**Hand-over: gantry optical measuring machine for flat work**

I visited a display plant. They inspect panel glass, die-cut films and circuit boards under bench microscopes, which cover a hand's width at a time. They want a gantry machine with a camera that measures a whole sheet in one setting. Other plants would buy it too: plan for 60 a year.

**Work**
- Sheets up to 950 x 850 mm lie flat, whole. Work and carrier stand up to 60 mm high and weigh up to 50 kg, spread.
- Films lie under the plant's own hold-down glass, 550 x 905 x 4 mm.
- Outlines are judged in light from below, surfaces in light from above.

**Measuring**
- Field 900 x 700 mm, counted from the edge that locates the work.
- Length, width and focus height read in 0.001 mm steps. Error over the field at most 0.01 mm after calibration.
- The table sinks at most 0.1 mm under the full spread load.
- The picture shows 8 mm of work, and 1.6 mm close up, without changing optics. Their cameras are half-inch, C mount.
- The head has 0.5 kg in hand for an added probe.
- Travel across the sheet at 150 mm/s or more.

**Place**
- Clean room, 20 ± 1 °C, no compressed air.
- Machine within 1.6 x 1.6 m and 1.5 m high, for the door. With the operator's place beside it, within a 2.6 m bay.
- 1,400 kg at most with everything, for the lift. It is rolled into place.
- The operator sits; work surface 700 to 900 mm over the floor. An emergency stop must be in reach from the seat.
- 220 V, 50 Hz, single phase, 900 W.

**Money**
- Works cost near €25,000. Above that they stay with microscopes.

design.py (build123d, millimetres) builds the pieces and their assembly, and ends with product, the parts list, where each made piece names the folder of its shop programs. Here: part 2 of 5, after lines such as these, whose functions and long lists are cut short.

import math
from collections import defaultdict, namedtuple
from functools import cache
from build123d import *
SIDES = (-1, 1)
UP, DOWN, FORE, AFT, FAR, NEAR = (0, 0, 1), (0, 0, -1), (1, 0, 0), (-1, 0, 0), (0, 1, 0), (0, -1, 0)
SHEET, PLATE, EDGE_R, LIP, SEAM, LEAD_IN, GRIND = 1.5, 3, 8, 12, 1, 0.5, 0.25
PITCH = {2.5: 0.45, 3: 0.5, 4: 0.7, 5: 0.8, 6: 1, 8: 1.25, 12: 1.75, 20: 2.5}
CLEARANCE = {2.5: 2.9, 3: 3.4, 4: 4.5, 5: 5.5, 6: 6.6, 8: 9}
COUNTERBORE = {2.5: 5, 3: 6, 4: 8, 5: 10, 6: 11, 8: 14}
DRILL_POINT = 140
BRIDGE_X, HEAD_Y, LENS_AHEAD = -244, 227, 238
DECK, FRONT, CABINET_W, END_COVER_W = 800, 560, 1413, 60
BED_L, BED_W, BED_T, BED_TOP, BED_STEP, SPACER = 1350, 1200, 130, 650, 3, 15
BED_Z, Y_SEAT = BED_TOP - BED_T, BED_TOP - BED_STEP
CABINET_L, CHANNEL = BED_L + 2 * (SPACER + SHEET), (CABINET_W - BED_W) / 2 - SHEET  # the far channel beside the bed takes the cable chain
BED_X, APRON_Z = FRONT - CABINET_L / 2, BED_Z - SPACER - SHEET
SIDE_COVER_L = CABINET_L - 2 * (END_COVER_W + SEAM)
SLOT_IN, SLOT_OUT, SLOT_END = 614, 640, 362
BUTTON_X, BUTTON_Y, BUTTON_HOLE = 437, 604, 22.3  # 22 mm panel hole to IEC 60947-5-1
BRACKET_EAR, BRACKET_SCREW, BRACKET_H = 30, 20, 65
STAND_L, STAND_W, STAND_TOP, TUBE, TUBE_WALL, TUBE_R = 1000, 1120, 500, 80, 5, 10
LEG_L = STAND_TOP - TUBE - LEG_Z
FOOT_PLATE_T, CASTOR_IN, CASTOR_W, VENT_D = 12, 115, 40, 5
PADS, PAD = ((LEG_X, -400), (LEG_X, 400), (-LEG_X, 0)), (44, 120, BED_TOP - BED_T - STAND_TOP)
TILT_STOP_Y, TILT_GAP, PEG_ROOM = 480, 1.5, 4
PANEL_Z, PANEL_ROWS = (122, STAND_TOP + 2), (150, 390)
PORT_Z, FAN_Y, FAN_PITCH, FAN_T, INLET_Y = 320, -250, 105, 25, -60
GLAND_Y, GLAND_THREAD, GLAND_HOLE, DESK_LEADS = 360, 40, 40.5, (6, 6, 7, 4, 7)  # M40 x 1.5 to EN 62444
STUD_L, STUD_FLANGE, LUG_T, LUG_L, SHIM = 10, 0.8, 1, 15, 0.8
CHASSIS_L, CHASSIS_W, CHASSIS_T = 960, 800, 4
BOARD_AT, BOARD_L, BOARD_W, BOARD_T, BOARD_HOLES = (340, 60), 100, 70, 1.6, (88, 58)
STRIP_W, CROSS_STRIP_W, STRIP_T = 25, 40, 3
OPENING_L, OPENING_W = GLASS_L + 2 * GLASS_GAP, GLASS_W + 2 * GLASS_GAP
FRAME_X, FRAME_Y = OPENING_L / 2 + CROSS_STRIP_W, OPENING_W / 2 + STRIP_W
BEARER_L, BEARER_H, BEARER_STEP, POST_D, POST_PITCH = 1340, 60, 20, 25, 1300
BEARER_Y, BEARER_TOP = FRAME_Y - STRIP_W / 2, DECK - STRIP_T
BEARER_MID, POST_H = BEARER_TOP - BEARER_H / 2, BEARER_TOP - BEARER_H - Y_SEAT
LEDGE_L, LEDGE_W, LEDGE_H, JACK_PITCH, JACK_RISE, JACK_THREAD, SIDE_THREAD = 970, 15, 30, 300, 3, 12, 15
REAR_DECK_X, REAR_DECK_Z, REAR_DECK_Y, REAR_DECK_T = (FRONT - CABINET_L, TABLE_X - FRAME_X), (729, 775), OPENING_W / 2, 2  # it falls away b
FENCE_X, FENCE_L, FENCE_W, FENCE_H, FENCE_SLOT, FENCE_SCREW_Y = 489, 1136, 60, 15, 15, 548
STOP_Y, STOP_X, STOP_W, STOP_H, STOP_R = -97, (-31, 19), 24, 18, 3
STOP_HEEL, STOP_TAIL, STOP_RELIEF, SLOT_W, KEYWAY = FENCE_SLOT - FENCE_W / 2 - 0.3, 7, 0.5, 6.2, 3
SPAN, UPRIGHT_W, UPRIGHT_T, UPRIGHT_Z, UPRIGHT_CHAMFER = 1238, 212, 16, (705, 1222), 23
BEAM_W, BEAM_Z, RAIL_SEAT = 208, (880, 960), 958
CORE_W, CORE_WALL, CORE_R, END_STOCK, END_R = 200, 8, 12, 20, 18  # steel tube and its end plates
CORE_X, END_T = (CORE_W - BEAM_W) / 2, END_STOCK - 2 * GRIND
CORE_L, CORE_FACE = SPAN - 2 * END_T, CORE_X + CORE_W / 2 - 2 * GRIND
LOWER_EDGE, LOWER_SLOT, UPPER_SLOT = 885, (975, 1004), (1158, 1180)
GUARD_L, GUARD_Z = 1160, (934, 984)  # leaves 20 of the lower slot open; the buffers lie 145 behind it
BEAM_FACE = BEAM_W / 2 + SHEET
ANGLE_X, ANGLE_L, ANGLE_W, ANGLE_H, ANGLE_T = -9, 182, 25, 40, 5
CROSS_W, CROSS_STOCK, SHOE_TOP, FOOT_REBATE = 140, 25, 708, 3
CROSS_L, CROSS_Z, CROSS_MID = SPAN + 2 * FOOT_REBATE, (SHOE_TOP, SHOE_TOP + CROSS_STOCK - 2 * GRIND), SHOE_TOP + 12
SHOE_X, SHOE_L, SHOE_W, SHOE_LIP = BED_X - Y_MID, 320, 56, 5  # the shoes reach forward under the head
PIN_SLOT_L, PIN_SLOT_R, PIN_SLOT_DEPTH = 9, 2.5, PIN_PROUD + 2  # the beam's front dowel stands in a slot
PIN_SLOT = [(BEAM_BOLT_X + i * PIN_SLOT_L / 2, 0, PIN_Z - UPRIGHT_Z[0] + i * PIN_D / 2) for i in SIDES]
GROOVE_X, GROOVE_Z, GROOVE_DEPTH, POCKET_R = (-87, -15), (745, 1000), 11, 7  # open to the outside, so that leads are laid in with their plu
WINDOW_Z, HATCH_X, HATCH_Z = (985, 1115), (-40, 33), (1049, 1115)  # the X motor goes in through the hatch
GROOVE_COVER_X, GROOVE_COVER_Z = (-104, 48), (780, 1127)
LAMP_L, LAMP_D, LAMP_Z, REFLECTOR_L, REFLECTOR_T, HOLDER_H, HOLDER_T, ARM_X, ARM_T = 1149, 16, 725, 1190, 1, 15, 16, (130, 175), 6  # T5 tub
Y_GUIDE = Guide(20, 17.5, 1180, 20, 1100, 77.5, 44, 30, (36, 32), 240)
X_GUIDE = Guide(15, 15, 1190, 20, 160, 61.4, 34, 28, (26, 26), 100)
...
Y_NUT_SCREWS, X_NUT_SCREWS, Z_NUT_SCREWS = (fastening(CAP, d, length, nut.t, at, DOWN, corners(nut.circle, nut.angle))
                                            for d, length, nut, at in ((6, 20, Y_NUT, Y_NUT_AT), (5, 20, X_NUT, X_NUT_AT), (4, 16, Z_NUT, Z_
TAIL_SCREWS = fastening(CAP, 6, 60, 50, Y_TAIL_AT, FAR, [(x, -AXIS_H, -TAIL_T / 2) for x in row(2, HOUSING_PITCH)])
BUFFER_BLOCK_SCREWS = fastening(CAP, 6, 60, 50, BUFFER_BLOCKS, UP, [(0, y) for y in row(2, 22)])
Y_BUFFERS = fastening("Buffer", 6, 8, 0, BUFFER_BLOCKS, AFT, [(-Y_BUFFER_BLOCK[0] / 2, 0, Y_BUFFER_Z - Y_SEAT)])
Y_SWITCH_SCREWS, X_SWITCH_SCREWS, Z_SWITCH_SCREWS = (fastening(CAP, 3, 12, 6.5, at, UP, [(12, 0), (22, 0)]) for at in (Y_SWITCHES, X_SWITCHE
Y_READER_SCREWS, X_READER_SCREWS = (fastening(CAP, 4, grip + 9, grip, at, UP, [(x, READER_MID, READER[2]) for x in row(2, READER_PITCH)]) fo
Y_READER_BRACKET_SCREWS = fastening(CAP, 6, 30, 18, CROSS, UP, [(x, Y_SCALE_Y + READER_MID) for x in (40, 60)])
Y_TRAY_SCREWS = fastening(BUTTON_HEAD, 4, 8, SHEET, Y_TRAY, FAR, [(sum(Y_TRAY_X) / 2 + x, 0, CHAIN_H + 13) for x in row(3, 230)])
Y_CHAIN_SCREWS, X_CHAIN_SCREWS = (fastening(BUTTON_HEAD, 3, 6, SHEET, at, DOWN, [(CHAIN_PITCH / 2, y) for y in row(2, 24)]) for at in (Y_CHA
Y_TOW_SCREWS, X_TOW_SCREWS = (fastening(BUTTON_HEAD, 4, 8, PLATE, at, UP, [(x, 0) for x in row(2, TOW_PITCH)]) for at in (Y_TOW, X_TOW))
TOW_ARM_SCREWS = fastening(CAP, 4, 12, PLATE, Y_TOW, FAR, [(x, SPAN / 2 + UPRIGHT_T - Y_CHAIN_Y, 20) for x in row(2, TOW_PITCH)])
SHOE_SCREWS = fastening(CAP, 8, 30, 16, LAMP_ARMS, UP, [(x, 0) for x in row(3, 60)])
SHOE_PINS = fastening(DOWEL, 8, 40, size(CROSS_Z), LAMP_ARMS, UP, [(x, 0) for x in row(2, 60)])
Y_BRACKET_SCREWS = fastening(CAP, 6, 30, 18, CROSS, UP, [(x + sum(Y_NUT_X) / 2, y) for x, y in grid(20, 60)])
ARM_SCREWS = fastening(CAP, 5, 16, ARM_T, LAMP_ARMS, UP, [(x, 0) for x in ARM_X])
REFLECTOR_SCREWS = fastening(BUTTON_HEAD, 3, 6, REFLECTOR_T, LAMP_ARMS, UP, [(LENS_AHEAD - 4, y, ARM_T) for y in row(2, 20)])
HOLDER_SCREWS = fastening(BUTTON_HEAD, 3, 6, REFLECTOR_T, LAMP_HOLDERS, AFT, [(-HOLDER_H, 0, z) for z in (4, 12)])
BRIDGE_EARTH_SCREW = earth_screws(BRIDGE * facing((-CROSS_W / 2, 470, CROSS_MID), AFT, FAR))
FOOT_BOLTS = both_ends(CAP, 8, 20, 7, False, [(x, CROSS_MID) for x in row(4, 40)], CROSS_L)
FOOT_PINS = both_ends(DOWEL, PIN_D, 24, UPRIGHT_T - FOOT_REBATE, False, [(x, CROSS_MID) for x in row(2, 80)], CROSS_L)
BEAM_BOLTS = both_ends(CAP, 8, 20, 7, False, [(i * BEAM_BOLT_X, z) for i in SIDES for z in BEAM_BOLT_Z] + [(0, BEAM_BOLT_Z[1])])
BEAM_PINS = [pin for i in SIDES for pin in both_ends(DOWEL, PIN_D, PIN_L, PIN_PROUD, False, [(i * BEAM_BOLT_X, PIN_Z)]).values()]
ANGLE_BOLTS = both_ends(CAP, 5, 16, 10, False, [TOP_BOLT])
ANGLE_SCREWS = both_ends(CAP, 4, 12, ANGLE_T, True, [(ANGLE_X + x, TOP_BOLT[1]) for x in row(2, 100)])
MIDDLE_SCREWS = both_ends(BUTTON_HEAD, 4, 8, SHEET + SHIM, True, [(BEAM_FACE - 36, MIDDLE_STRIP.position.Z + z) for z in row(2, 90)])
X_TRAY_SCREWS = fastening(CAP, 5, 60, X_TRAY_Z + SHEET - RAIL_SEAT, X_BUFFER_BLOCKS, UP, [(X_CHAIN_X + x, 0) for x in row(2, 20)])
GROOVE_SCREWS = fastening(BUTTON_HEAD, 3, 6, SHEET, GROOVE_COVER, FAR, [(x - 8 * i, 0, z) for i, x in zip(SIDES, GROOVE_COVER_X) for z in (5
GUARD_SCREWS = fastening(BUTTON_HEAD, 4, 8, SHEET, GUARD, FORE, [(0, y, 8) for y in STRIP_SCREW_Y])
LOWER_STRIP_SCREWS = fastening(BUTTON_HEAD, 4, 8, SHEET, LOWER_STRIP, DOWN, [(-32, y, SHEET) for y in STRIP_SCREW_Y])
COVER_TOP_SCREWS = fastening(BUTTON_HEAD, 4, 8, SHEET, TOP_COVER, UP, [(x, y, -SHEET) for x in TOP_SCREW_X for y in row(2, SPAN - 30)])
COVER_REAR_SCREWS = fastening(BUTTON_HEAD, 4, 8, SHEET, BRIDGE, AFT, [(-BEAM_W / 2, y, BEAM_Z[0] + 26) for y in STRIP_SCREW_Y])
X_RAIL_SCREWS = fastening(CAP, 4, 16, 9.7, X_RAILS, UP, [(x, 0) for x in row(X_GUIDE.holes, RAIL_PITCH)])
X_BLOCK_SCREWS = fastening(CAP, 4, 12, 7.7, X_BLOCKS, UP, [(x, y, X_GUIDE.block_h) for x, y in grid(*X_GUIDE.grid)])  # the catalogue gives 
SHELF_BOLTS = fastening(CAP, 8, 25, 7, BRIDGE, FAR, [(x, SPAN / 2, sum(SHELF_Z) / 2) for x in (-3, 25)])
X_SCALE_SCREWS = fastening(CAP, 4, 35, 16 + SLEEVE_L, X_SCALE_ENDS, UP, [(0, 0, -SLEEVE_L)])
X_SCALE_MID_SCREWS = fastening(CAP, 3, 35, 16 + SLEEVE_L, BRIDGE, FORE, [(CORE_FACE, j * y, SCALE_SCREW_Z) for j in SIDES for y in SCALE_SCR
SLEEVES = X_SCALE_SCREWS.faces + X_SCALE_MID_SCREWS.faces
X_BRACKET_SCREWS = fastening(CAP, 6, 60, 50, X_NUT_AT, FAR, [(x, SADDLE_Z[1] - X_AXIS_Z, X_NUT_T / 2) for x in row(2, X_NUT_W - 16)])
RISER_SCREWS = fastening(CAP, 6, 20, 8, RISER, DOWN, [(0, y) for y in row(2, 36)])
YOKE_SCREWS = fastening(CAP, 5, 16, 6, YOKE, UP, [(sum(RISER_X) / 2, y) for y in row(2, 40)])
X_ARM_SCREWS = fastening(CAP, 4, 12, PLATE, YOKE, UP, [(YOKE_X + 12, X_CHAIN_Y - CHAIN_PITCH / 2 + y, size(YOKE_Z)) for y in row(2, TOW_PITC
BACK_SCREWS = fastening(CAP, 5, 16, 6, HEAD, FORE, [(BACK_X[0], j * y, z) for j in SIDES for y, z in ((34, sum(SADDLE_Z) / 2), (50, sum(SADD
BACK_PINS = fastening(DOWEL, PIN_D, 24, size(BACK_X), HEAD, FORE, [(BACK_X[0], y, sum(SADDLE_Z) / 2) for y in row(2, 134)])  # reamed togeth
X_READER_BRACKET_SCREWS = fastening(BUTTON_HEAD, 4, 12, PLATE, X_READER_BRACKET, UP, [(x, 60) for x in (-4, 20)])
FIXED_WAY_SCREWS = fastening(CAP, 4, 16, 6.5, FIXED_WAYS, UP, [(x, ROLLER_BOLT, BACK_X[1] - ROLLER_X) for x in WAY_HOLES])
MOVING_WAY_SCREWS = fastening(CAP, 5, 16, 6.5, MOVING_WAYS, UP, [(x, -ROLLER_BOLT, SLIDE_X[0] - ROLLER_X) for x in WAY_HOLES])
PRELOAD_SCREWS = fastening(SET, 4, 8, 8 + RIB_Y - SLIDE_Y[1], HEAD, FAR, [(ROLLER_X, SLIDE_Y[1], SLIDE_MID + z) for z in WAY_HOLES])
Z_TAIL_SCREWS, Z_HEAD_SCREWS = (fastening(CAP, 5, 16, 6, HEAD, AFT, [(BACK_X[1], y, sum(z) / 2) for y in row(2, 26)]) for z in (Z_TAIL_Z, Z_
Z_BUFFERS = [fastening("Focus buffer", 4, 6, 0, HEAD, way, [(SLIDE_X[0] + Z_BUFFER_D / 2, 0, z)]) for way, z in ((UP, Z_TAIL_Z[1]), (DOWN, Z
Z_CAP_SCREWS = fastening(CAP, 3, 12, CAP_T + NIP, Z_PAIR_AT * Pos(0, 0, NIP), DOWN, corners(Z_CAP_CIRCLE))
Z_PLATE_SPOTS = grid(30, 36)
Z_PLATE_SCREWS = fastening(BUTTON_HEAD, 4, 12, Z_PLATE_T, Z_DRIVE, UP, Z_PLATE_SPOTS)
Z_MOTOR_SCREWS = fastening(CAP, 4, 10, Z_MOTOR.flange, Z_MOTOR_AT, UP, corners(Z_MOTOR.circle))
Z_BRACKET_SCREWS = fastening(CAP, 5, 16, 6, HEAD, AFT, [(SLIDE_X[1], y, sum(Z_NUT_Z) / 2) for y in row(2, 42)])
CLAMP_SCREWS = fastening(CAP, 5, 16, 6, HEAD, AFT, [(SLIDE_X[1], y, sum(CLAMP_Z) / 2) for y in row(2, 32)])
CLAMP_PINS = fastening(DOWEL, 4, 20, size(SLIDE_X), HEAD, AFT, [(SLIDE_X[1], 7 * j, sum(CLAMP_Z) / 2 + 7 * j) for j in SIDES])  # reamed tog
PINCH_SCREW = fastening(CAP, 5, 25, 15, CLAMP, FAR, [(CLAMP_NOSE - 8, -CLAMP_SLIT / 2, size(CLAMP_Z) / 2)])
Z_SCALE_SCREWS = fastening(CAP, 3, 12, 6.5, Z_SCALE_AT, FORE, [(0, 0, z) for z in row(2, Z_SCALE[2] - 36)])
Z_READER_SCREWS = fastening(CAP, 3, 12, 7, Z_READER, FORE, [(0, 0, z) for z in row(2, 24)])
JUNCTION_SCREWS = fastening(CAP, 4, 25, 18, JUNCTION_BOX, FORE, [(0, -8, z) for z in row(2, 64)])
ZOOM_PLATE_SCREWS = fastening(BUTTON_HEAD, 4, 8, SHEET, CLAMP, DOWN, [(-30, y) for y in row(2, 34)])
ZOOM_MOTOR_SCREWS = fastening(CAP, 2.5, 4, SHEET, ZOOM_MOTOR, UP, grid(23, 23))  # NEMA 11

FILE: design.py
SENSOR_SCREWS = fastening(CAP, 3, 12, SENSOR_T + SHEET, SENSOR, NEAR, [(x, SENSOR_T) for x in row(2, 18)])
GEAR_SCREW = fastening(SET, 3, 6, 6 - (GEAR_HUB_D - ZOOM_D) / 2, GEAR, FORE, [(GEAR_HUB_D / 2, 0, GEAR_HUB / 2)])
PINION_SCREW = fastening(SET, 3, 5, 5 + 2 - PINION_HUB_D / 2, PINION, FORE, [(PINION_HUB_D / 2, 0, PINION_W + PINION_HUB / 2)])
DISC_SCREWS = fastening(CAP, 2.5, 8, DISC_T, GEAR, DOWN, polar(25.5, 60, 180, 300))
RING_BOARD_SCREWS = fastening(CAP, 2.5, 5, BOARD_T, RING_BOARD, UP, polar(RING_BOARD_R, 0, 120, 240))
SHADE_SCREWS = fastening(CAP, 2.5, 12, 5, RING, UP, polar((RING_D + SHADE_BORE) / 4 - 0.5, 35, 155, 275))
FILTER_SCREW = fastening("Filter screw", 3, 6, 0, RING * Rot(0, 0, FILTER_ANGLE), FORE, [(RING_D / 2, 0, -SHADE_H / 2 - 2)])
THUMB_SCREW = fastening("Thumb screw", 4, 30, 30 - (HUB_D - NOSE_GROOVE_D) / 2, HEAD * Rot(0, 0, THUMB_ANGLE), FORE, [(HUB_D / 2, 0, THUMB_Z)])
FORK_SCREWS = fastening(BUTTON_HEAD, 3, 6, FORK_T, FORK, UP, [(37 - POINTER_R, y) for y in row(2, 11)])
PIVOT_SCREWS = fastening(BUTTON_HEAD, 3, 6, FORK_T, [POINTER * turn for turn in HALF_TURNS], FAR, [(0, HOLDER_W / 2)])
LASER_SCREW = fastening(SET, 3, 5, 0, POINTER, FORE, [(HOLDER_W / 2, 0, 8)])
HOOD_SCREWS = [fastening(BUTTON_HEAD, 4, 8, SHEET, HEAD, (0, j, 0), [(sum(BACK_X) / 2, j * BACK_W / 2, z) for z in HOOD_SCREW_Z]) for j in SIDES]
HEAD_EARTH_SCREW = earth_screws(HEAD * facing((BACK_X[1], NOTCH_Y + 14, NOTCH_Z[1] + 29), FORE, DOWN))
JOYSTICK_SCREWS = fastening(BUTTON_HEAD, 3, 10, 3 + SHEET, JOYSTICK * Pos(0, 0, -SHEET), UP, grid(40, 40))
READOUT_SCREWS = fastening(BUTTON_HEAD, 4, 8, SHEET, READOUT_ON, DOWN, [(-29, y) for y in row(2, 90)])
CONSOLE_SCREWS = [fastening(BUTTON_HEAD, 3, 6, SHEET, CONSOLE, (0, j, 0), [(x, j * (CONSOLE_W / 2 - SHEET), CONSOLE_SCREW[1]) for x in (-CONSOLE_SCREW[0], CONSOLE_SCREW[0] - CONSOLE_L)]) for j in SIDES]
PANEL_BOARD_SCREWS = fastening(BUTTON_HEAD, 3, 6, BOARD_T, PANEL_BOARD, UP, grid(*PANEL_BOARD_HOLES))
STANDOFFS = [face * Pos(0, 0, -STANDOFF_L) for face in PANEL_BOARD_SCREWS.faces]
FAN_NUTS, INLET_NUTS, SENSOR_NUTS, JOYSTICK_NUTS = map(lock_nuts, (FAN_SCREWS, INLET_SCREWS, SENSOR_SCREWS, JOYSTICK_SCREWS))
EARTH_LUGS = STUD_LUGS + EARTH_SCREW.faces + BRIDGE_EARTH_SCREW.faces + FRAME_EARTH_SCREW.faces + HEAD_EARTH_SCREW.faces


# ================================================================ features
CUT = Mode.SUBTRACT
HANGING = (Align.CENTER, Align.CENTER, Align.MAX)
Bore = namedtuple("Bore", "kind mouth d depth through")


def ends(span):
    """From and to; a plain number is a width about the middle."""
    return sorted(span) if isinstance(span, tuple) else (-span / 2, span / 2)


def above(span, zero):
    return tuple(v - zero for v in span)


def block(x, y, z, mode=Mode.ADD):
    spans = [ends(s) for s in (x, y, z)]
    with Locations(tuple(sum(s) / 2 for s in spans)):
        Box(*(size(s) for s in spans), mode=mode)


def rod(d, z, mode=Mode.ADD):
    with Locations((0, 0, ends(z)[1])):
        Cylinder(d / 2, size(ends(z)), align=HANGING, mode=mode)


def outline(*points):
    """A closed sketch through (x, y), or (x, y, radius) at a round corner."""
    turn = sum(a[0] * b[1] - a[1] * b[0] for a, b in zip(points, points[1:] + points[:1]))
    with BuildSketch() as sketch:
        Polygon(*[p[:2] for p in points[::1 if turn > 0 else -1]], align=None)
        for x, y, r in (p for p in points if len(p) > 2):
            fillet(sketch.vertices().sort_by_distance((x, y, 0))[0], r)
    return sketch.sketch


def oblong(x, y, r):
    (x0, x1), (y0, y1) = ends(x), ends(y)
    return outline((x0, y0, r), (x1, y0, r), (x1, y1, r), (x0, y1, r))


def folded(t, *points):
    """The section of a bent sheet that lies left of the line through the points; a third number is an inside radius other than t."""
    line = [Vector(*p[:2]) for p in points]
    lefts = [Vector(0, 0, 1).cross(b - a).normalized() for a, b in zip(line, line[1:])]
    this, other = [tuple(line[0])[:2]], [tuple(line[0] + lefts[0] * t)[:2]]
    for point, at, a, b in zip(points[1:], line[1:], lefts, lefts[1:]):
        r, outside = (*point, t)[2], a.cross(b).Z > 0
        mitre = at + (a + b) * (t / (1 + a.dot(b)))
        this.append((at.X, at.Y, r + t * outside))
        other.append((mitre.X, mitre.Y, r + t * (not outside)))
    return outline(*this, tuple(line[-1])[:2], tuple(line[-1] + lefts[-1] * t)[:2], *other[::-1])


def prism(sketch, axis, span, mode=Mode.ADD):
    """Extrudes a sketch in (y, z), (x, z) or (x, y) along the third axis."""
    low, high = ends(span)
    plane = {"x": Plane.YZ.offset(low), "y": Plane.XZ.offset(-high), "z": Plane.XY.offset(low)}[axis]
    extrude(plane * sketch, high - low, dir=plane.z_dir, mode=mode)


def turned(*points, mode=Mode.ADD):
    """Revolves (diameter, z) about z."""
    revolve(Plane.XZ * outline(*[(p[0] / 2, *p[1:]) for p in points]), Axis.Z, mode=mode)


def hexagon(flats):
    with BuildSketch() as sketch:
        RegularPolygon(flats / 2, 6, major_radius=False)
    return sketch.sketch


def metal_under(part, face):
    """The stretches of metal along a hole's axis, as depths under its face."""
    axis = Axis(face.position, -Plane(face).z_dir)
    depths = sorted({round((p - axis.position).dot(axis.direction), 3) for p, _ in part.find_intersection_points(axis)})
    return list(zip(depths[::2], depths[1::2]))


def pilot(hole):
    """Diameter and full depth of the drill that goes ahead of a tap or reamer."""
    return (round(hole.d - PITCH[hole.d], 2), hole.depth + 2 * PITCH[hole.d]) if hole.kind == "tap" else (hole.d - 0.2, hole.depth)


def point_of(d):
    return d / 2 / math.tan(math.radians(DRILL_POINT / 2))


def holes(builder, places, clear=(), tapped=(), reamed=(), more=(), play=0):
    """Drills a piece for its fastenings: clearance holes, counterbored where the head lies in the metal, threads and dowel holes. The piece keeps their list."""
    part, found = builder.part, {}
    box = part.bounding_box()
    for kind, sets in (("clear", clear), ("tap", tapped), ("ream", reamed)):
        for f, face in ((f, at.inverse() * face) for at in (places if isinstance(places, list) else [places]) for f in sets for face in f.faces):
            if any(v < a - f.length or v > b + f.length for v, a, b in zip(face.position, box.min, box.max)):
                continue
            low, high = {"clear": (-f.grip, 0), "tap": (0, 0.5), "ream": (-f.grip, f.length - f.grip)}[kind]
            metal = [s for s in metal_under(part, face) if s[0] < high - 0.01 and s[1] > low + 0.01]
            if not metal:
                continue
            top, bottom, made = metal[0][0], metal[-1][1], []
            if kind == "clear":
                if top < low - 0.01:
                    made.append(Bore("sink", face * Pos(0, 0, -top), COUNTERBORE[f.d], low - top, False))
                made.append(Bore("clear", face * Pos(0, 0, -top), CLEARANCE[f.d] + play, bottom - top, True))
            elif kind == "tap":
                depth = math.ceil(f.length - f.grip + 1.5 * PITCH[f.d])
                through = depth + 2 * PITCH[f.d] + point_of(f.d) + 1 > bottom
                made.append(Bore("tap", face, f.d, bottom if through else depth, through))
            elif bottom > 0.01:
                made.append(Bore("ream", face, f.d, high, False))
            elif top > low - 0.01:
                made.append(Bore("ream", face * Pos(0, 0, -top), f.d, -top, True))
            else:
                made.append(Bore("ream", face * Rot(180, 0, 0), f.d, f.grip + 2, False))
            found[kind, tuple(round(v, 1) for v in face.position)] = made
    listed, alike = [*more, *(hole for made in found.values() for hole in made)], defaultdict(list)
    for hole in listed:
        alike[hole._replace(mouth=None)].append(hole.mouth)
    for hole, mouths in alike.items():
        with Locations(*mouths):
            rod(hole.d, (-hole.depth - 0.5 * hole.through, 0), CUT)
            if hole.kind in ("tap", "ream") and not hole.through:
                d, depth = pilot(hole)
                rod(d, (-depth, 0), CUT)
                with Locations((0, 0, -depth)):
                    Cone(0, d / 2, point_of(d), align=HANGING, mode=CUT)
            if hole.kind in ("seat", "ream"):
                Cone(hole.d / 2, hole.d / 2 + LEAD_IN, LEAD_IN, align=HANGING, mode=CUT)
    builder.part.holes = listed


def bore(kind, d, depth, at=(0, 0, 0), way=UP, through=False):
    """A hole of the piece's own, entered from the side that way points to."""
    return Bore(kind, facing(at, way), d, depth, through)


def spur(teeth):
    """Involute teeth of 20 degrees, one of them on +x."""
    pitch_r, alpha = MODULE * teeth / 2, math.radians(20)
    base, root, tip = pitch_r * math.cos(alpha), pitch_r - 1.25 * MODULE, pitch_r + MODULE

    def half(r):
        a = math.acos(base / max(r, base))
        return math.degrees((math.pi * MODULE / 2 - BACKLASH) / (2 * pitch_r) + math.tan(alpha) - alpha - math.tan(a) + a)

    with BuildSketch() as sketch:
        with BuildLine():
            for mid in (360 * k / teeth for k in range(teeth)):
                for side in SIDES:
                    flank = [polar(r, mid + side * half(r))[0] for r in (max(root, base), pitch_r, tip)]
                    ThreePointArc(*flank)
                    if root < base:
                        Line(polar(root, mid + side * half(root))[0], flank[0])
                ThreePointArc(*polar(tip, mid - half(tip), mid, mid + half(tip)))
                ThreePointArc(*polar(root, mid + half(root), mid + 180 / teeth, mid + 360 / teeth - half(root)))
        make_face()
    return sketch.sketch


# ================================================================ stand
def tube(length):
    prism(oblong(TUBE, TUBE, TUBE_R), "z", length)
    prism(oblong(TUBE - 2 * TUBE_WALL, TUBE - 2 * TUBE_WALL, TUBE_R - TUBE_WALL), "z", length, CUT)


WELD_VENT = bore("clear", VENT_D, TUBE_WALL, (0, -TUBE / 2, 0), NEAR, True)


@cache
def make_leg():
    with BuildPart() as p:
        tube(LEG_L)
        holes(p, LEGS[0], tapped=PANEL_SCREWS, more=[WELD_VENT])
    return p.part


@cache
def make_top_tube():
    with BuildPart() as p:
        tube(STAND_W)
    return p.part


@cache
def make_low_tube():
    with BuildPart() as p:
        tube(STAND_W - 2 * TUBE)
        holes(p, LOW_TUBES[0], tapped=[CHASSIS_SCREWS], more=[WELD_VENT])
    return p.part


@cache
def make_cross_tube():
    with BuildPart() as p:
        tube(STAND_L - 2 * TUBE)
        holes(p, WORLD, more=[WELD_VENT])
    return p.part


@cache
def make_foot_plate():
    with BuildPart() as p:
        prism(oblong((-48, CASTOR_IN + 35), 96, 8), "z", (0, FOOT_PLATE_T))
        holes(p, FOOT_PLATES[0], tapped=[FEET, CASTORS])
    return p.part


@cache
def make_bed_pad():
    with BuildPart() as p:
        block(PAD[0], PAD[1], (0, PAD[2]))
        holes(p, BED_PADS[0], reamed=[PEGS])
    return p.part


@cache
def make_tilt_stop():  # stands just clear of the bed, beside its single rear pad
    with BuildPart() as p:
        block(PAD[0], PAD[2], (0, PAD[2] - TILT_GAP))
    return p.part


def panel(width):
    """A cabinet panel, stiffened between the legs by a lip above and below."""
    low, high = above(PANEL_Z, PORT_Z)
    prism(folded(SHEET, (SHEET - LIP, low), (SHEET, low), (SHEET, high), (SHEET - LIP, high)), "y", width - 2 * TUBE - 20)
    prism(oblong(width, (low + 5, high - 5), 3), "x", (0, SHEET))


@cache
def make_front_panel():
    with BuildPart() as p:
        panel(STAND_W)
        holes(p, FRONT_PANEL, clear=PANEL_SCREWS[:1], play=1)
    return p.part


@cache
def make_rear_panel():
    with BuildPart() as p:
        panel(STAND_W)
        with BuildSketch(Plane.YZ):
            for z in row(9, 12):
                with Locations((-FAN_Y, z)):
                    SlotOverall(round(2 * math.sqrt(57 ** 2 - z ** 2)), 7)
            with Locations((-INLET_Y, 0)):
                RectangleRounded(28, 48, 1)  # IEC 60320 C14 inlet module
            with Locations((-GLAND_Y, 0)):
                Circle(GLAND_HOLE / 2)
        extrude(amount=SHEET, mode=CUT)
        holes(p, REAR_PANEL, clear=[PANEL_SCREWS[1], FAN_SCREWS, INLET_SCREWS], play=0.6)
    return p.part


@cache
def make_side_panel():
    with BuildPart() as p:
        panel(STAND_L)
        with BuildSketch(Plane.YZ):
            with GridLocations(110, 16, 3, 6):
                SlotOverall(90, 6)
        extrude(amount=SHEET, mode=CUT)
        holes(p, SIDE_PANELS[0], clear=[PANEL_SCREWS[2]], play=1)
    return p.part


@cache
def make_electrical_plate():
    with BuildPart() as p:
        half = CHASSIS_W / 2
        prism(folded(CHASSIS_T, (-half, 25), (-half, -CHASSIS_T), (half, -CHASSIS_T), (half, 25)), "x", CHASSIS_L)
        holes(p, CHASSIS, clear=[CHASSIS_SCREWS], tapped=[*UNIT_SCREWS.values(), DIN_SCREWS, EARTH_SCREW, BOARD_SPACERS], play=1)
    return p.part


# ================================================================ table and deck
POST_PROFILE = ((POST_STUD - 3, -POST_STUD_L), (POST_STUD, 1.5 - POST_STUD_L), (POST_STUD, 0), (POST_D - 1, 0), (POST_D, 0.5), (POST_D, POST_H - 0.5), (POST_D - 1, POST_H))
POST_RELIEF_D, POST_RELIEF_W = 9.5, 4


@cache
def make_table_post():
    with BuildPart() as p:
        turned((0, -POST_STUD_L), *POST_PROFILE, (0, POST_H))
        turned((POST_RELIEF_D, 0), (POST_D, 0), (POST_D, -POST_RELIEF_W), (POST_RELIEF_D, -POST_RELIEF_W), mode=CUT)
        tommy_hole = bore("clear", 8, POST_D, (POST_D / 2, 0, POST_H / 2), FORE, True)
        holes(p, POSTS[0], tapped=[BEARER_SCREWS], more=[tommy_hole])
    return p.part


def key_holes(at, screws, depth):
    """Lets a key reach screws whose thread begins depth inside the piece."""
    return [Bore("sink", at.inverse() * face * Pos(0, 0, depth), COUNTERBORE[4], depth, False) for face in screws]


@cache
def make_glass_bearer():  # drilled for both sides of the table; its ends step down under the end covers
    with BuildPart() as p:
        Box(BEARER_L, STRIP_W, BEARER_H)
        for i in SIDES:
            block((i * SIDE_COVER_L / 2, i * BEARER_L / 2), STRIP_W, (BEARER_H / 2 - BEARER_STEP, BEARER_H / 2), CUT)
        holes(p, BEARERS, clear=[BEARER_SCREWS, *FRAME_BOLTS], tapped=[FRAME_EARTH_SCREW, *LEDGE_SCREWS, *SIDE_SCREWS, *CHEEK_SCREWS, *DECK_SCREWS, *STAYS],
              more=key_holes(BEARERS[0], SIDE_SCREWS[0].faces, STRIP_W - SIDE_THREAD))
    return p.part


@cache
def make_cross_bearer():  # drilled for both ends of the table
    with BuildPart() as p:
        Box(CROSS_STRIP_W, OPENING_W, BEARER_H)
        holes(p, CROSS_BEARERS, tapped=[FENCE_SCREWS, REAR_DECK_SCREWS, *FRAME_BOLTS, *LEDGE_SCREWS, *SIDE_SCREWS],
              more=key_holes(CROSS_BEARERS[0], SIDE_SCREWS[2].faces, CROSS_STRIP_W - SIDE_THREAD))
    return p.part


@cache
def make_glass_ledge():  # carries three jacks under an edge of the glass
    with BuildPart() as p:
        block((-LEDGE_W, 0), LEDGE_L, (-LEDGE_H, 0))
        holes(p, LEDGES[0], clear=LEDGE_SCREWS[:1], tapped=[JACKS], more=key_holes(LEDGES[0], JACKS.faces[:len(JACK_Y)], LEDGE_H - JACK_THREAD))
    return p.part


@cache
def make_edge_strip():
    with BuildPart() as p:
        Box(SIDE_COVER_L, STRIP_W, STRIP_T)
    return p.part


CROSS_STRIP_L = OPENING_W - SEAM


@cache
def make_front_strip():
    with BuildPart() as p:
        Box(CROSS_STRIP_W, CROSS_STRIP_L, STRIP_T)
        holes(p, FRONT_STRIP, clear=[FENCE_SCREWS], play=1)
    return p.part


@cache
def make_rear_strip():
    with BuildPart() as p:
        Box(CROSS_STRIP_W, CROSS_STRIP_L, STRIP_T)
    return p.part

@cache
def make_rear_deck():  # a sloping lid with a cheek against each bearer
    def local(x, z):
        return tuple((REAR_DECK.inverse() * Pos(x, 0, z)).position)[::2]

    t, half, (back, front) = REAR_DECK_T, REAR_DECK_Y, REAR_DECK_X
    end, step, top = local(back, REAR_DECK_Z[0])[0], back + END_COVER_W, DECK + 80
    with BuildPart() as p:
        prism(folded(t, (-half, 80), (-half, 0), (half, 0), (half, 80)), "x", (end, -8))
        rim = ((back, DECK - EDGE_R), (back + EDGE_R, DECK), (step, DECK), (step, BEARER_TOP), (front, BEARER_TOP), (front, top), (back - 40, top))
        prism(outline((end, 4 * t), *[local(*point) for point in rim], (end - 10, 4 * t)), "y", 2 * half, CUT)
        prism(folded(t, (-20, 0), (0, 0), local(front, DECK - SEAM)), "y", 2 * half - 12)
        holes(p, REAR_DECK, clear=[REAR_DECK_SCREWS, *CHEEK_SCREWS], play=1)
    return p.part


def deck_strip(side):
    """The deck between glass and slot; ahead of the slot it widens to take a 22 mm button."""
    with BuildPart() as p:
        wide, end = SLOT_IN - FRAME_Y, SLOT_END - BED_X
        prism(folded(SHEET, (wide - 4, 0), (0, 0), (0, -2 * LIP)), "x", SIDE_COVER_L)
        prism(folded(SHEET, (wide, -LIP), (wide, 0), (wide - 6, 0)), "x", (-SIDE_COVER_L / 2, end - 3))
        block((end, SIDE_COVER_L / 2), (wide - 6, SLOT_OUT - FRAME_Y - 0.5), (-SHEET, 0))
        with Locations((BUTTON_X - BED_X, BUTTON_Y - FRAME_Y)):
            rod(BUTTON_HOLE, (-SHEET, 0), CUT)
        if side < 0:
            mirror(about=Plane.XZ, mode=Mode.REPLACE)
        holes(p, DECK_STRIPS[side], clear=DECK_SCREWS, play=1)
    return p.part


@cache
def make_near_deck_strip():
    return deck_strip(-1)


@cache
def make_far_deck_strip():
    return deck_strip(1)


def apron(top, bottom, length):
    low = APRON_Z - DECK
    prism(folded(SHEET, (-bottom, low), (0, low), (0, 0, EDGE_R), (-top, 0), (-top, -LIP)), "y", length)


@cache
def make_side_cover():
    with BuildPart() as p:
        apron(CABINET_W / 2 - SLOT_OUT, (CABINET_W - STAND_W) / 2 - 4, SIDE_COVER_L)
        holes(p, SIDE_COVERS[0], clear=[*APRON_SCREWS, *STAY_SCREWS, HEM_SCREWS], play=1)
    return p.part


@cache
def make_cover_bracket():  # takes a hand's weight from the side cover to the bed
    with BuildPart() as p:
        web, foot = BRACKET_SCREW + PLATE / 2, PLATE - CHANNEL
        prism(folded(PLATE, (0, BRACKET_SCREW - BRACKET_EAR), (0, web), (foot, web), (foot, BRACKET_SCREW + BRACKET_EAR)), "z", BRACKET_H)
        holes(p, COVER_BRACKETS[0], clear=BRACKET_SCREWS[:1], tapped=APRON_SCREWS[:1], play=0.5)
    return p.part


@cache
def make_end_cover():
    with BuildPart() as p:
        apron(END_COVER_W, END_COVER_W, CABINET_W)
        holes(p, END_COVERS[0], clear=[HEM_SCREWS], play=1)
    return p.part


@cache
def make_rear_cover():
    with BuildPart() as p:
        apron(END_COVER_W, END_COVER_W, CABINET_W)
        prism(oblong(2 * (REAR_DECK_Y + SEAM), (REAR_DECK_Z[0] - DECK - SEAM / 2, LIP), 2), "x", (-END_COVER_W, 0), CUT)
        holes(p, END_COVERS[1], clear=[HEM_SCREWS], play=1)
    return p.part


@cache
def make_end_cover_cap():
    with BuildPart() as p:
        low, back = APRON_Z - DECK + SHEET, SHEET - END_COVER_W
        prism(outline((back, low), (-SHEET, low, SHEET), (-SHEET, -SHEET, EDGE_R), (back, -SHEET, SHEET)), "y", SHEET)
        holes(p, COVER_CAPS[0], clear=STAY_SCREWS, play=1)
    return p.part


def fence_section():
    """60 x 15 profile with two 6 mm T-slots on top, one in each edge, and a middle bore."""
    with BuildSketch() as sketch:
        add(outline(*[(i * FENCE_W / 2, z, r) for i, z, r in ((-1, 0, 0.4), (1, 0, 0.4), (1, FENCE_H, 1), (-1, FENCE_H, 1))]))
        with Locations((0, FENCE_H / 2)):
            Circle(4.5, mode=CUT)
            with GridLocations(2 * FENCE_SLOT, 1, 2, 1):
                with Locations((0, 0.5)):
                    RectangleRounded(11, 9, 1.5, mode=CUT)
                with Locations((0, 6)):
                    Rectangle(SLOT_W, 4, mode=CUT)
            with GridLocations(FENCE_W - 9, 1, 2, 1):
                RectangleRounded(5, 10.5, 1, mode=CUT)
            with GridLocations(FENCE_W, 1, 2, 1):
                Rectangle(6, SLOT_W, mode=CUT)
    return sketch.sketch


@cache
def make_front_rail():
    with BuildPart() as p:
        prism(fence_section(), "y", FENCE_L)
        holes(p, FENCE, clear=[FENCE_SCREWS], play=0.5)
    return p.part


@cache
def make_sliding_stop():
    """It bridges from the rail to the glass, so that the knob presses its square nose down and no film slips under it."""
    with BuildPart() as p:
        prism(oblong(STOP_X, STOP_W, STOP_R), "z", (-FENCE_H, STOP_H))
        block((STOP_HEEL, STOP_X[1]), STOP_W, (-FENCE_H, 0), CUT)
        block((STOP_HEEL, STOP_TAIL), STOP_W, (0, STOP_RELIEF), CUT)
        block(SLOT_W, STOP_W, (0, KEYWAY), CUT)  # takes the slot nut's neck
        holes(p, STOP, more=[bore("clear", CLEARANCE[5], STOP_H, (0, 0, STOP_H), UP, True)])
    return p.part


# ================================================================ drives of bridge and carriage
@cache
def make_drive_housing():
    """Fixed bearing seat and motor register in line, with a bay for the coupling between them."""
    with BuildPart() as p:
        block(HOUSING_W, HOUSING_H, (NIP, HOUSING_L))
        prism(oblong(BAY_W, HOUSING_BAY, BAY_R), "y", (BAY_FLOOR, AXIS_H), CUT)
        seats = [bore("seat", X_PAIR[1], HOUSING_SEAT - NIP, (0, 0, NIP), DOWN), bore("round", CAP_BORE, HOUSING_BAY[0] + BAY_R, (0, 0, NIP), DOWN),
                 bore("seat", Y_MOTOR.spigot, 4, (0, 0, HOUSING_L)), bore("round", 34, HOUSING_L - HOUSING_BAY[1] + BAY_R, (0, 0, HOUSING_L))]
        holes(p, Y_DRIVE, clear=[Y_HOUSING_SCREWS], tapped=[Y_CAP_SCREWS, Y_MOTOR_SCREWS], more=seats)
    return p.part


Y_CAP_NOSE_D, Y_CAP_NOSE = Y_PAIR[1] - 0.4, HOUSING_SEAT - Y_PAIR[2]


@cache
def make_y_bearing_cap():
    with BuildPart() as p:
        turned((CAP_BORE, -CAP_T), (CAP_D, -CAP_T), (CAP_D, 0), (Y_CAP_NOSE_D, 0), (Y_CAP_NOSE_D, Y_CAP_NOSE), (CAP_BORE, Y_CAP_NOSE))
        holes(p, Y_DRIVE, clear=[Y_CAP_SCREWS])
    return p.part


@cache
def make_x_bearing_cap():
    with BuildPart() as p:
        turned((CAP_BORE, -CAP_T), (CAP_D, -CAP_T), (CAP_D, 0), (CAP_BORE, 0))
        holes(p, X_DRIVE, clear=[X_CAP_SCREWS])
    return p.part


@cache
def make_tail_block():
    with BuildPart() as p:
        block(HOUSING_W, (-AXIS_H, 26), (-TAIL_T, 0))
        holes(p, Y_TAIL_AT, clear=[TAIL_SCREWS], more=[bore("seat", Y_TAIL[1], Y_TAIL[2] + 2.5), bore("round", CAP_BORE, TAIL_T, through=True)])
    return p.part


@cache
def make_y_nut_bracket():
    with BuildPart() as p:
        block(76, (-26, CROSS_Z[0] - BED_TOP - AXIS_H), (0, size(Y_NUT_X)))
        holes(p, Y_NUT_AT, tapped=[Y_NUT_SCREWS, Y_BRACKET_SCREWS], more=[bore("seat", Y_NUT.body + NUT_FLOAT, size(Y_NUT_X), way=DOWN, through=True)])
    return p.part


@cache
def make_x_nut_bracket():
    with BuildPart() as p:
        block(X_NUT_W, (SADDLE_Z[1] - X_AXIS_Z, 23), (0, X_NUT_T))
        holes(p, X_NUT_AT, clear=[X_BRACKET_SCREWS], tapped=[X_NUT_SCREWS], more=[bore("seat", X_NUT.body + NUT_FLOAT, X_NUT_T, way=DOWN, through=True)])
    return p.part


@cache
def make_buffer_block():
    with BuildPart() as p:
        block(*Y_BUFFER_BLOCK[:2], (0, Y_BUFFER_BLOCK[2]))
        holes(p, BUFFER_BLOCKS[0], clear=[BUFFER_BLOCK_SCREWS], tapped=[Y_BUFFERS])
    return p.part


@cache
def make_x_buffer_block():  # also carries the chain tray; tapped through, so that it serves at both ends
    with BuildPart() as p:
        t = X_BUFFER_BLOCK[1]
        block(*X_BUFFER_BLOCK, (0, X_TRAY_Z - RAIL_SEAT))
        holes(p, X_BUFFER_BLOCKS[0], clear=[X_TRAY_SCREWS], more=[bore("tap", Y_BUFFERS.d, t, (X_BUFFER_X, t / 2, sum(SADDLE_Z) / 2 - RAIL_SEAT), FAR, True)])
    return p.part


@cache
def make_drive_shelf():
    with BuildPart() as p:
        block(HOUSING_W, (0, SPAN / 2 - X_DRIVE_Y), (0, size(SHELF_Z)))
        holes(p, SHELF, tapped=[X_HOUSING_SCREWS, SHELF_BOLTS])
    return p.part


@cache
def make_y_reader_bracket():  # solid, so that the scale's drag can't bend it
    with BuildPart() as p:
        block((30 - Y_READER_X, 30), (-9, 11), (0, SHOE_TOP - BED_TOP - READER[2]))
        holes(p, Y_READER_BRACKET, clear=[Y_READER_SCREWS], tapped=[Y_READER_BRACKET_SCREWS])
    return p.part


@cache
def make_x_reader_bracket():
    with BuildPart() as p:
        prism(outline((-28, -8, 3), (30, -8, 3), (30, 66, 3), (-12, 66, 3), (-12, 30, 3), (-28, 10, 3)), "z", (0, PLATE))
        holes(p, X_READER_BRACKET, clear=[X_READER_SCREWS, X_READER_BRACKET_SCREWS], play=0.5)
    return p.part


@cache
def make_y_chain_tray():
    with BuildPart() as p:
        prism(folded(SHEET, (0, CHAIN_H + TRAY_H), (0, 0), (Y_TRAY_W, 0), (Y_TRAY_W, TRAY_H)), "x", Y_TRAY_X)
        holes(p, Y_TRAY, clear=[Y_TRAY_SCREWS, Y_CHAIN_SCREWS], play=0.5)
    return p.part


@cache
def make_x_chain_tray():  # its front wall stops short where the leads come in
    with BuildPart() as p:
        half, end = X_TRAY_W / 2, SPAN / 2 - 2
        prism(folded(SHEET, (-half, TRAY_H), (-half, 0), (half, 0), (half, TRAY_H)), "x", 2 * end)
        block((-end, -X_DRIVE_Y), (half - 3 * SHEET, half), (0, TRAY_H), CUT)
        holes(p, X_TRAY, clear=[X_TRAY_SCREWS, X_CHAIN_SCREWS], play=0.5)
    return p.part


@cache
def make_tow_arm():
    with BuildPart() as p:
        root = SPAN / 2 + UPRIGHT_T - Y_CHAIN_Y
        prism(folded(PLATE, (root, 28), (root, 0), (LIP, 0)), "x", TOW_W)
        holes(p, Y_TOW, clear=[Y_TOW_SCREWS, TOW_ARM_SCREWS], play=0.5)
    return p.part


@cache
def make_x_tow_arm():
    with BuildPart() as p:
        web, low = X_CHAIN_W / 2 + 15, YOKE_Z[1] - X_TOW.position.Z
        prism(folded(PLATE, (-LIP, 0), (web, 0), (web, low), (YOKE_X + 22 - X_CHAIN_X, low)), "x", TOW_W)
        holes(p, X_TOW, clear=[X_TOW_SCREWS, X_ARM_SCREWS], play=0.5)
    return p.part


# ================================================================ bridge
@cache
def make_bridge_shoe():  # its lip lines up the datum sides of its two blocks
    with BuildPart() as p:
        block(SHOE_L, SHOE_W, (-SHOE_LIP, SHOE_TOP - Y_SEAT - Y_GUIDE.block_h))
        block(SHOE_L, (-Y_GUIDE.block_w / 2, SHOE_W / 2), (-SHOE_LIP, 0), CUT)
        holes(p, SHOES[0], clear=[Y_BLOCK_SCREWS], tapped=[SHOE_SCREWS, ARM_SCREWS], reamed=[SHOE_PINS])
    return p.part


@cache
def make_cross_member():  # steel like the beam, so that warmth doesn't splay the uprights
    with BuildPart() as p:
        block(CROSS_W, CROSS_L, (0, size(CROSS_Z)))
        holes(p, CROSS, clear=[SHOE_SCREWS, Y_BRACKET_SCREWS, Y_READER_BRACKET_SCREWS], tapped=[BRIDGE_EARTH_SCREW, *FOOT_BOLTS.values()], reamed=[SHOE_PINS, *FOOT_PINS.values()])
    return p.part


def upright(side):
    """The near one seats the X screw's tail bearing; the far one carries the X drive and has the cable groove."""
    with BuildPart() as p:
        half, top = UPRIGHT_W / 2, size(UPRIGHT_Z)
        prism(outline((-half, 0), (half, 0), (half, top - UPRIGHT_CHAMFER), (half - UPRIGHT_CHAMFER, top), (4 - half, top), (-half, top - 4)), "y", (0, side * UPRIGHT_T))
        block(UPRIGHT_W, (0, side * FOOT_REBATE), (0, CROSS_Z[1] - UPRIGHT_Z[0]), CUT)  # it stands on the cross member before a bolt is in
        xs, _, zs = zip(*PIN_SLOT)
        prism(oblong(xs, zs, PIN_SLOT_R), "y", (0, side * PIN_SLOT_DEPTH), CUT)
        if side > 0:
            prism(oblong(GROOVE_X, above(GROOVE_Z, UPRIGHT_Z[0]), POCKET_R), "y", (UPRIGHT_T - GROOVE_DEPTH, UPRIGHT_T), CUT)
            for xs, zs in ((GROOVE_X, WINDOW_Z), (HATCH_X, HATCH_Z)):
                prism(oblong(xs, above(zs, UPRIGHT_Z[0]), POCKET_R), "y", (0, UPRIGHT_T), CUT)
        seat = [bore("seat", X_TAIL[1], X_TAIL[2] + 2.5, (0, 0, X_AXIS_Z - UPRIGHT_Z[0]), FAR)] if side < 0 else []
        holes(p, UPRIGHTS[side], clear=[FOOT_BOLTS[side], BEAM_BOLTS[side], ANGLE_BOLTS[side], SHELF_BOLTS], reamed=[FOOT_PINS[side], *BEAM_PINS[:2]],
              tapped=[ANGLE_SCREWS[side], MIDDLE_SCREWS[side], GROOVE_SCREWS, TOW_ARM_SCREWS], more=seat)
    return p.part


@cache
def make_near_upright():
    return upright(-1)


@cache
def make_far_upright():
    return upright(1)


@cache
def make_groove_cover():  # over the leads and the X motor
    with BuildPart() as p:
        prism(oblong(GROOVE_COVER_X, (0, size(GROOVE_COVER_Z)), 4), "y", (0, SHEET))
        holes(p, GROOVE_COVER, clear=[GROOVE_SCREWS])
    return p.part


RAIL_SHOULDER = (X_GUIDE.gauge - X_GUIDE.w) / 2


@cache
def make_beam_core():
    """A closed tube of the rails' own metal, with a ground seat and shoulder for each rail and a ground face for the scale."""
    with BuildPart() as p:
        high = size(BEAM_Z)
        prism(oblong(CORE_W, (-high, 0), CORE_R), "y", CORE_L)
        prism(oblong(CORE_W - 2 * CORE_WALL, (CORE_WALL - high, -CORE_WALL), CORE_R - CORE_WALL), "y", CORE_L, CUT)
        for i in SIDES:
            block((i * RAIL_SHOULDER, i * CORE_W / 2), CORE_L, (RAIL_SEAT - BEAM_Z[1], 0), CUT)
        block((CORE_FACE - CORE_X, CORE_W / 2), CORE_L, (-high, 0), CUT)
        holes(p, BEAM, tapped=[X_RAIL_SCREWS, X_SWITCH_SCREWS, X_SCALE_SCREWS, X_SCALE_MID_SCREWS, GUARD_SCREWS, LOWER_STRIP_SCREWS, COVER_REAR_SCREWS])
    return p.part


def beam_end_blank(t):
    """The end plate as it is cut, with a vent for the weld."""
    with BuildPart() as p:
        half, top = BEAM_W / 2, RAIL_SEAT - BEAM_Z[0]
        prism(outline((-half, 0, END_R), (half, 0, END_R), (half, top), (-half, top)), "y", (0, t))
        with Locations(facing((0, 0, top / 2), FAR)):
            rod(END_STOCK, (0, t), CUT)
    return p.part


@cache
def make_beam_end():
    with BuildPart() as p:
        add(beam_end_blank(END_T))
        holes(p, BEAM_ENDS, tapped=[X_TRAY_SCREWS, *BEAM_BOLTS.values()], reamed=BEAM_PINS)
    return p.part


@cache
def make_slot_guard():  # keeps fingers off the front rail and its blocks
    with BuildPart() as p:
        prism(oblong(GUARD_L, (0, size(GUARD_Z)), 4), "x", (0, SHEET))
        holes(p, GUARD, clear=[GUARD_SCREWS], play=0.5)
    return p.part


@cache
def make_lower_strip():
    with BuildPart() as p:
        edge, top = above((LOWER_EDGE, LOWER_SLOT[0]), LOWER_STRIP.position.Z)
        prism(folded(SHEET, (-45, 0), (-2 * edge, 0), (0, edge), (0, top)), "y", SPAN - SEAM)
        with Locations(*[LOWER_STRIP.inverse() * at for at in SLEEVES]):
            rod(SLEEVE_D + 1, (0, SLEEVE_L), CUT)
        holes(p, LOWER_STRIP, clear=[LOWER_STRIP_SCREWS], play=1)
    return p.part


@cache
def make_middle_strip():
    with BuildPart() as p:
        half, end = (UPPER_SLOT[0] - LOWER_SLOT[1]) / 2, SPAN / 2 - SHIM
        prism(folded(SHEET, (-25, -half), (0, -half), (0, half), (-25, half)), "y", SPAN - 10)
        prism(folded(SHEET, (-45, -end), (0, -end), (0, end), (-45, end)), "z", 2 * half - 8)
        holes(p, MIDDLE_STRIP, clear=MIDDLE_SCREWS.values(), play=1)
    return p.part


@cache
def make_top_cover():
    with BuildPart() as p:
        lip, skirt = UPPER_SLOT[1] - UPRIGHT_Z[1], BEAM_Z[0] - UPRIGHT_Z[1]
        prism(folded(SHEET, (BEAM_FACE, lip), (BEAM_FACE, -UPRIGHT_CHAMFER), (BEAM_FACE - UPRIGHT_CHAMFER, 0), (-BEAM_FACE, 0, 4), (-BEAM_FACE, skirt)), "y", SPAN - SEAM)
        holes(p, TOP_COVER, clear=[COVER_TOP_SCREWS, COVER_REAR_SCREWS], play=1)
    return p.part


@cache
def make_cover_angle():  # drilled for both ends of the beam
    with BuildPart() as p:
        prism(outline((0, 0), (ANGLE_W, 0), (ANGLE_W, ANGLE_T), (ANGLE_T, ANGLE_T), (ANGLE_T, ANGLE_H), (0, ANGLE_H)), "z", ANGLE_L)
        holes(p, COVER_ANGLES, clear=ANGLE_SCREWS.values(), tapped=[*ANGLE_BOLTS.values(), COVER_TOP_SCREWS])
    return p.part


@cache
def make_lamp_arm():
    with BuildPart() as p:
        prism(oblong((ARM_X[0] - 15, LENS_AHEAD + 15), 40, 5), "z", (0, ARM_T))
        holes(p, LAMP_ARMS[0], clear=[ARM_SCREWS], tapped=[REFLECTOR_SCREWS], play=0.5)
    return p.part


@cache
def make_reflector():
    with BuildPart() as p:
        back = -HOLDER_H - REFLECTOR_T
        prism(folded(REFLECTOR_T, (back, 19), (back, 0), (22, 0)), "y", REFLECTOR_L)  # open in front, where the lamp comes out once the end cover is off
        holes(p, REFLECTOR, clear=[REFLECTOR_SCREWS, HOLDER_SCREWS], play=0.5)
    return p.part


# ================================================================ carriage and head
@cache
def make_saddle():  # reaches out through the lower slot
    with BuildPart() as p:
        block((SHEET - BEAM_W / 2, LENS_AHEAD + BACK_X[0]), SADDLE_W, (0, size(SADDLE_Z)))
        holes(p, SADDLE, clear=[X_BLOCK_SCREWS, RISER_SCREWS], tapped=[X_BRACKET_SCREWS, BACK_SCREWS], reamed=[BACK_PINS])
    return p.part


@cache
def make_riser():
    with BuildPart() as p:
        block(size(RISER_X), RISER_W, (0, YOKE_Z[0] - SADDLE_Z[1]))
        holes(p, RISER, tapped=[RISER_SCREWS, YOKE_SCREWS])
    return p.part


@cache
def make_top_bracket():  # reaches out through the upper slot
    with BuildPart() as p:
        block((YOKE_X, LENS_AHEAD + BACK_X[0]), RISER_W, (0, size(YOKE_Z)))
        holes(p, YOKE, clear=[YOKE_SCREWS], tapped=[BACK_SCREWS, X_ARM_SCREWS])
    return p.part


TONGUE_Z = above(ends(ROLLER_L), BACK_Z[0] - SLIDE_MID - Z_MID)


@cache
def make_head_plate():
    with BuildPart() as p:
        half, top, (low, high) = BACK_W / 2, size(BACK_Z), above(NOTCH_Z, BACK_Z[0])
        prism(outline((-half, 0), (half, 0), (half, low, 2), (NOTCH_Y, low, 9), (NOTCH_Y, high, 9), (half, high, 2),
                      (half, top - 100), (half - 2, top), (2 - half, top), (-half, top - 100)), "x", (0, size(BACK_X)))  # eased where the cover's welded top can't spring
        block((size(BACK_X), size(BACK_X) + TONGUE_H), 2 * TONGUE_Y, TONGUE_Z)
        holes(p, BACK, clear=[BACK_SCREWS, Z_TAIL_SCREWS, Z_HEAD_SCREWS], reamed=[BACK_PINS],
              tapped=[FIXED_WAY_SCREWS, Z_SWITCH_SCREWS, Z_SCALE_SCREWS, JUNCTION_SCREWS, X_READER_BRACKET_SCREWS, HEAD_EARTH_SCREW, *HOOD_SCREWS])
    return p.part

@cache
def make_focus_tail_block():
    with BuildPart() as p:
        back = BACK_X[1] - Z_SCREW_X
        prism(outline((back, -20), (14, -20, 8), (14, 20, 8), (back, 20)), "z", (-size(Z_TAIL_Z), 0))
        holes(p, Z_TAIL_AT, tapped=[Z_TAIL_SCREWS, Z_BUFFERS[0]], more=[bore("seat", Z_TAIL[1], Z_TAIL[2] + 1), bore("clear", 12, size(Z_TAIL_Z), through=True)])
    return p.part


@cache
def make_focus_bearing_block():
    with BuildPart() as p:
        back = BACK_X[1] - Z_SCREW_X
        prism(outline((back, -25), (22, -25, 4), (22, 25, 4), (back, 25)), "z", (-size(Z_HEAD_Z), 0))
        seat = [bore("seat", Z_PAIR[1], Z_PAIR[2] - NIP, (0, 0, -size(Z_HEAD_Z)), DOWN), bore("round", Z_CAP_BORE, size(Z_HEAD_Z), (0, 0, -size(Z_HEAD_Z)), DOWN, True)]
        holes(p, Z_DRIVE, tapped=[Z_HEAD_SCREWS, Z_BUFFERS[1], Z_CAP_SCREWS, Z_PLATE_SCREWS], more=seat)
    return p.part


@cache
def make_z_bearing_cap():
    with BuildPart() as p:
        turned((Z_CAP_BORE, -CAP_T), (Z_CAP_D, -CAP_T), (Z_CAP_D, 0), (Z_CAP_BORE, 0))
        holes(p, Z_PAIR_AT, clear=[Z_CAP_SCREWS])
    return p.part


@cache
def make_focus_motor_plate():  # its slots tension the belt
    with BuildPart() as p:
        prism(oblong(46, (-BELT_CENTRES - 23, 28), 4), "z", (0, Z_PLATE_T))
        with BuildSketch():
            Circle(11)
            with Locations((0, -BELT_CENTRES)):
                Circle(Z_MOTOR.spigot / 2 + 0.2)
            with Locations(*Z_PLATE_SPOTS):
                SlotOverall(7, 5, rotation=90)
        extrude(amount=Z_PLATE_T, mode=CUT)
        holes(p, Z_DRIVE, tapped=[Z_MOTOR_SCREWS])
    return p.part


RIBS_Y = ((-SLIDE_Y[1], -RIB_Y), (RIB_Y + PRELOAD_GAP, SLIDE_Y[1]))


@cache
def make_focus_plate():
    with BuildPart() as p:
        block((0, size(SLIDE_X)), SLIDE_Y, (0, size(SLIDE_Z)))
        for ys in RIBS_Y:
            block((-SLIDE_RIB, 0), ys, (0, size(SLIDE_Z)))
        holes(p, SLIDE, clear=[MOVING_WAY_SCREWS, Z_BRACKET_SCREWS, CLAMP_SCREWS, Z_READER_SCREWS], tapped=[PRELOAD_SCREWS], reamed=[CLAMP_PINS])
    return p.part


@cache
def make_z_nut_bracket():
    with BuildPart() as p:
        back = SLIDE_X[1] - Z_SCREW_X
        prism(outline((-28, back), (28, back), (28, 16, 6), (-28, 16, 6)), "z", (0, size(Z_NUT_Z)))
        holes(p, Z_NUT_AT, tapped=[Z_NUT_SCREWS, Z_BRACKET_SCREWS], more=[bore("seat", Z_NUT.body + NUT_FLOAT, size(Z_NUT_Z), way=DOWN, through=True)])
    return p.part


def clamp_outline():
    half = CLAMP_W / 2
    return outline((SLIDE_X[1], -half), (CLAMP_NOSE, -half, 2), (CLAMP_NOSE, half, 2), (SLIDE_X[1], half))


@cache
def make_lens_clamp():
    with BuildPart() as p:
        t = size(CLAMP_Z)
        prism(clamp_outline(), "z", (0, t))
        block((0, CLAMP_NOSE), CLAMP_SLIT, (0, t), CUT)
        holes(p, CLAMP, clear=[PINCH_SCREW], tapped=[CLAMP_SCREWS, ZOOM_PLATE_SCREWS, PINCH_SCREW], reamed=[CLAMP_PINS],
              more=[bore("seat", LENS_D, t, way=DOWN, through=True), bore("clear", Z_SCREW_WAY, t, (Z_SCREW_X, 0, 0), DOWN, True)])
    return p.part


@cache
def make_zoom_plate():  # carries the stepper and, on its leg, the home sensor
    with BuildPart() as p:
        leg = GEAR_Z - CLAMP_Z[0] - 10
        prism(oblong((-38, 27), (-30, GEAR_CENTRES + 18), 4), "z", (-SHEET, 0))
        prism(folded(SHEET, (0, 0), (SENSOR_Y - SHEET, 0), (SENSOR_Y - SHEET, leg)), "x", 30)
        rod(42, (-SHEET, 0), CUT)
        with Locations((0, GEAR_CENTRES)):
            rod(22.4, (-SHEET, 0), CUT)
        holes(p, CLAMP, clear=[ZOOM_PLATE_SCREWS, ZOOM_MOTOR_SCREWS, SENSOR_SCREWS])
    return p.part


@cache
def make_zoom_gear():
    with BuildPart() as p:
        prism(spur(GEAR_TEETH), "z", (GEAR_HUB, GEAR_HUB + GEAR_W))
        rod(GEAR_HUB_D, (0, GEAR_HUB))
        turned((0, 0), (ZOOM_D, 0), (ZOOM_D, GEAR_HUB + GEAR_W - LEAD_IN), (ZOOM_D + 2 * LEAD_IN, GEAR_HUB + GEAR_W), (0, GEAR_HUB + GEAR_W), mode=CUT)
        holes(p, GEAR, tapped=[GEAR_SCREW, DISC_SCREWS])
    return p.part


@cache
def make_zoom_pinion():
    with BuildPart() as p:
        top = PINION_W + PINION_HUB
        prism(spur(PINION_TEETH), "z", (0, PINION_W))
        rod(PINION_HUB_D, (PINION_W, top))
        turned((0, 0), (PINION_BORE, 0), (PINION_BORE, top - LEAD_IN), (PINION_BORE + 2 * LEAD_IN, top), (0, top), mode=CUT)
        holes(p, PINION, tapped=[PINION_SCREW])
    return p.part


@cache
def make_index_disc():
    with BuildPart() as p:
        with BuildSketch():
            Circle(DISC_D / 2)
            Circle(ZOOM_D / 2 + 0.5, mode=CUT)
            with PolarLocations(DISC_D / 2 - 4.5, 24):
                Rectangle(5, 2, mode=CUT)
            with Locations((4.5 - DISC_D / 2, 0)):
                Rectangle(5, 6, mode=CUT)  # the wide slot marks home
        extrude(amount=DISC_T)
        holes(p, DISC, clear=[DISC_SCREWS])
    return p.part


COLLAR_TOP = ((HUB_D - 1, HUB_H), (HUB_D, HUB_H - 0.5), (HUB_D, COLLAR_T), (RING_D - 2, COLLAR_T), (RING_D, COLLAR_T - 1), (RING_D, 0))
COLLAR_BORE = ((NOSE_D + 2 * LEAD_IN, HUB_H), (NOSE_D, HUB_H - LEAD_IN), (NOSE_D, NOSE_Z - RING_Z), (SIGHT_D, NOSE_Z - RING_Z), (SIGHT_D, -BOSS_H))


@cache
def make_ring_light_collar():
    with BuildPart() as p:
        turned(*COLLAR_TOP, (HUB_D, 0), (HUB_D, -BOSS_H), *COLLAR_BORE[::-1])
        block(KEY_SLOT_W, (0, HUB_D), (HUB_H - KEY_SLOT_DEPTH, HUB_H), CUT)  # for the pin on the lens
        holes(p, RING, clear=[SHADE_SCREWS], tapped=[RING_BOARD_SCREWS, THUMB_SCREW, FORK_SCREWS], more=[bore("clear", LEAD_HOLE_D, COLLAR_T, (-LEAD_HOLE_R, 0, COLLAR_T), UP, True)])
    return p.part
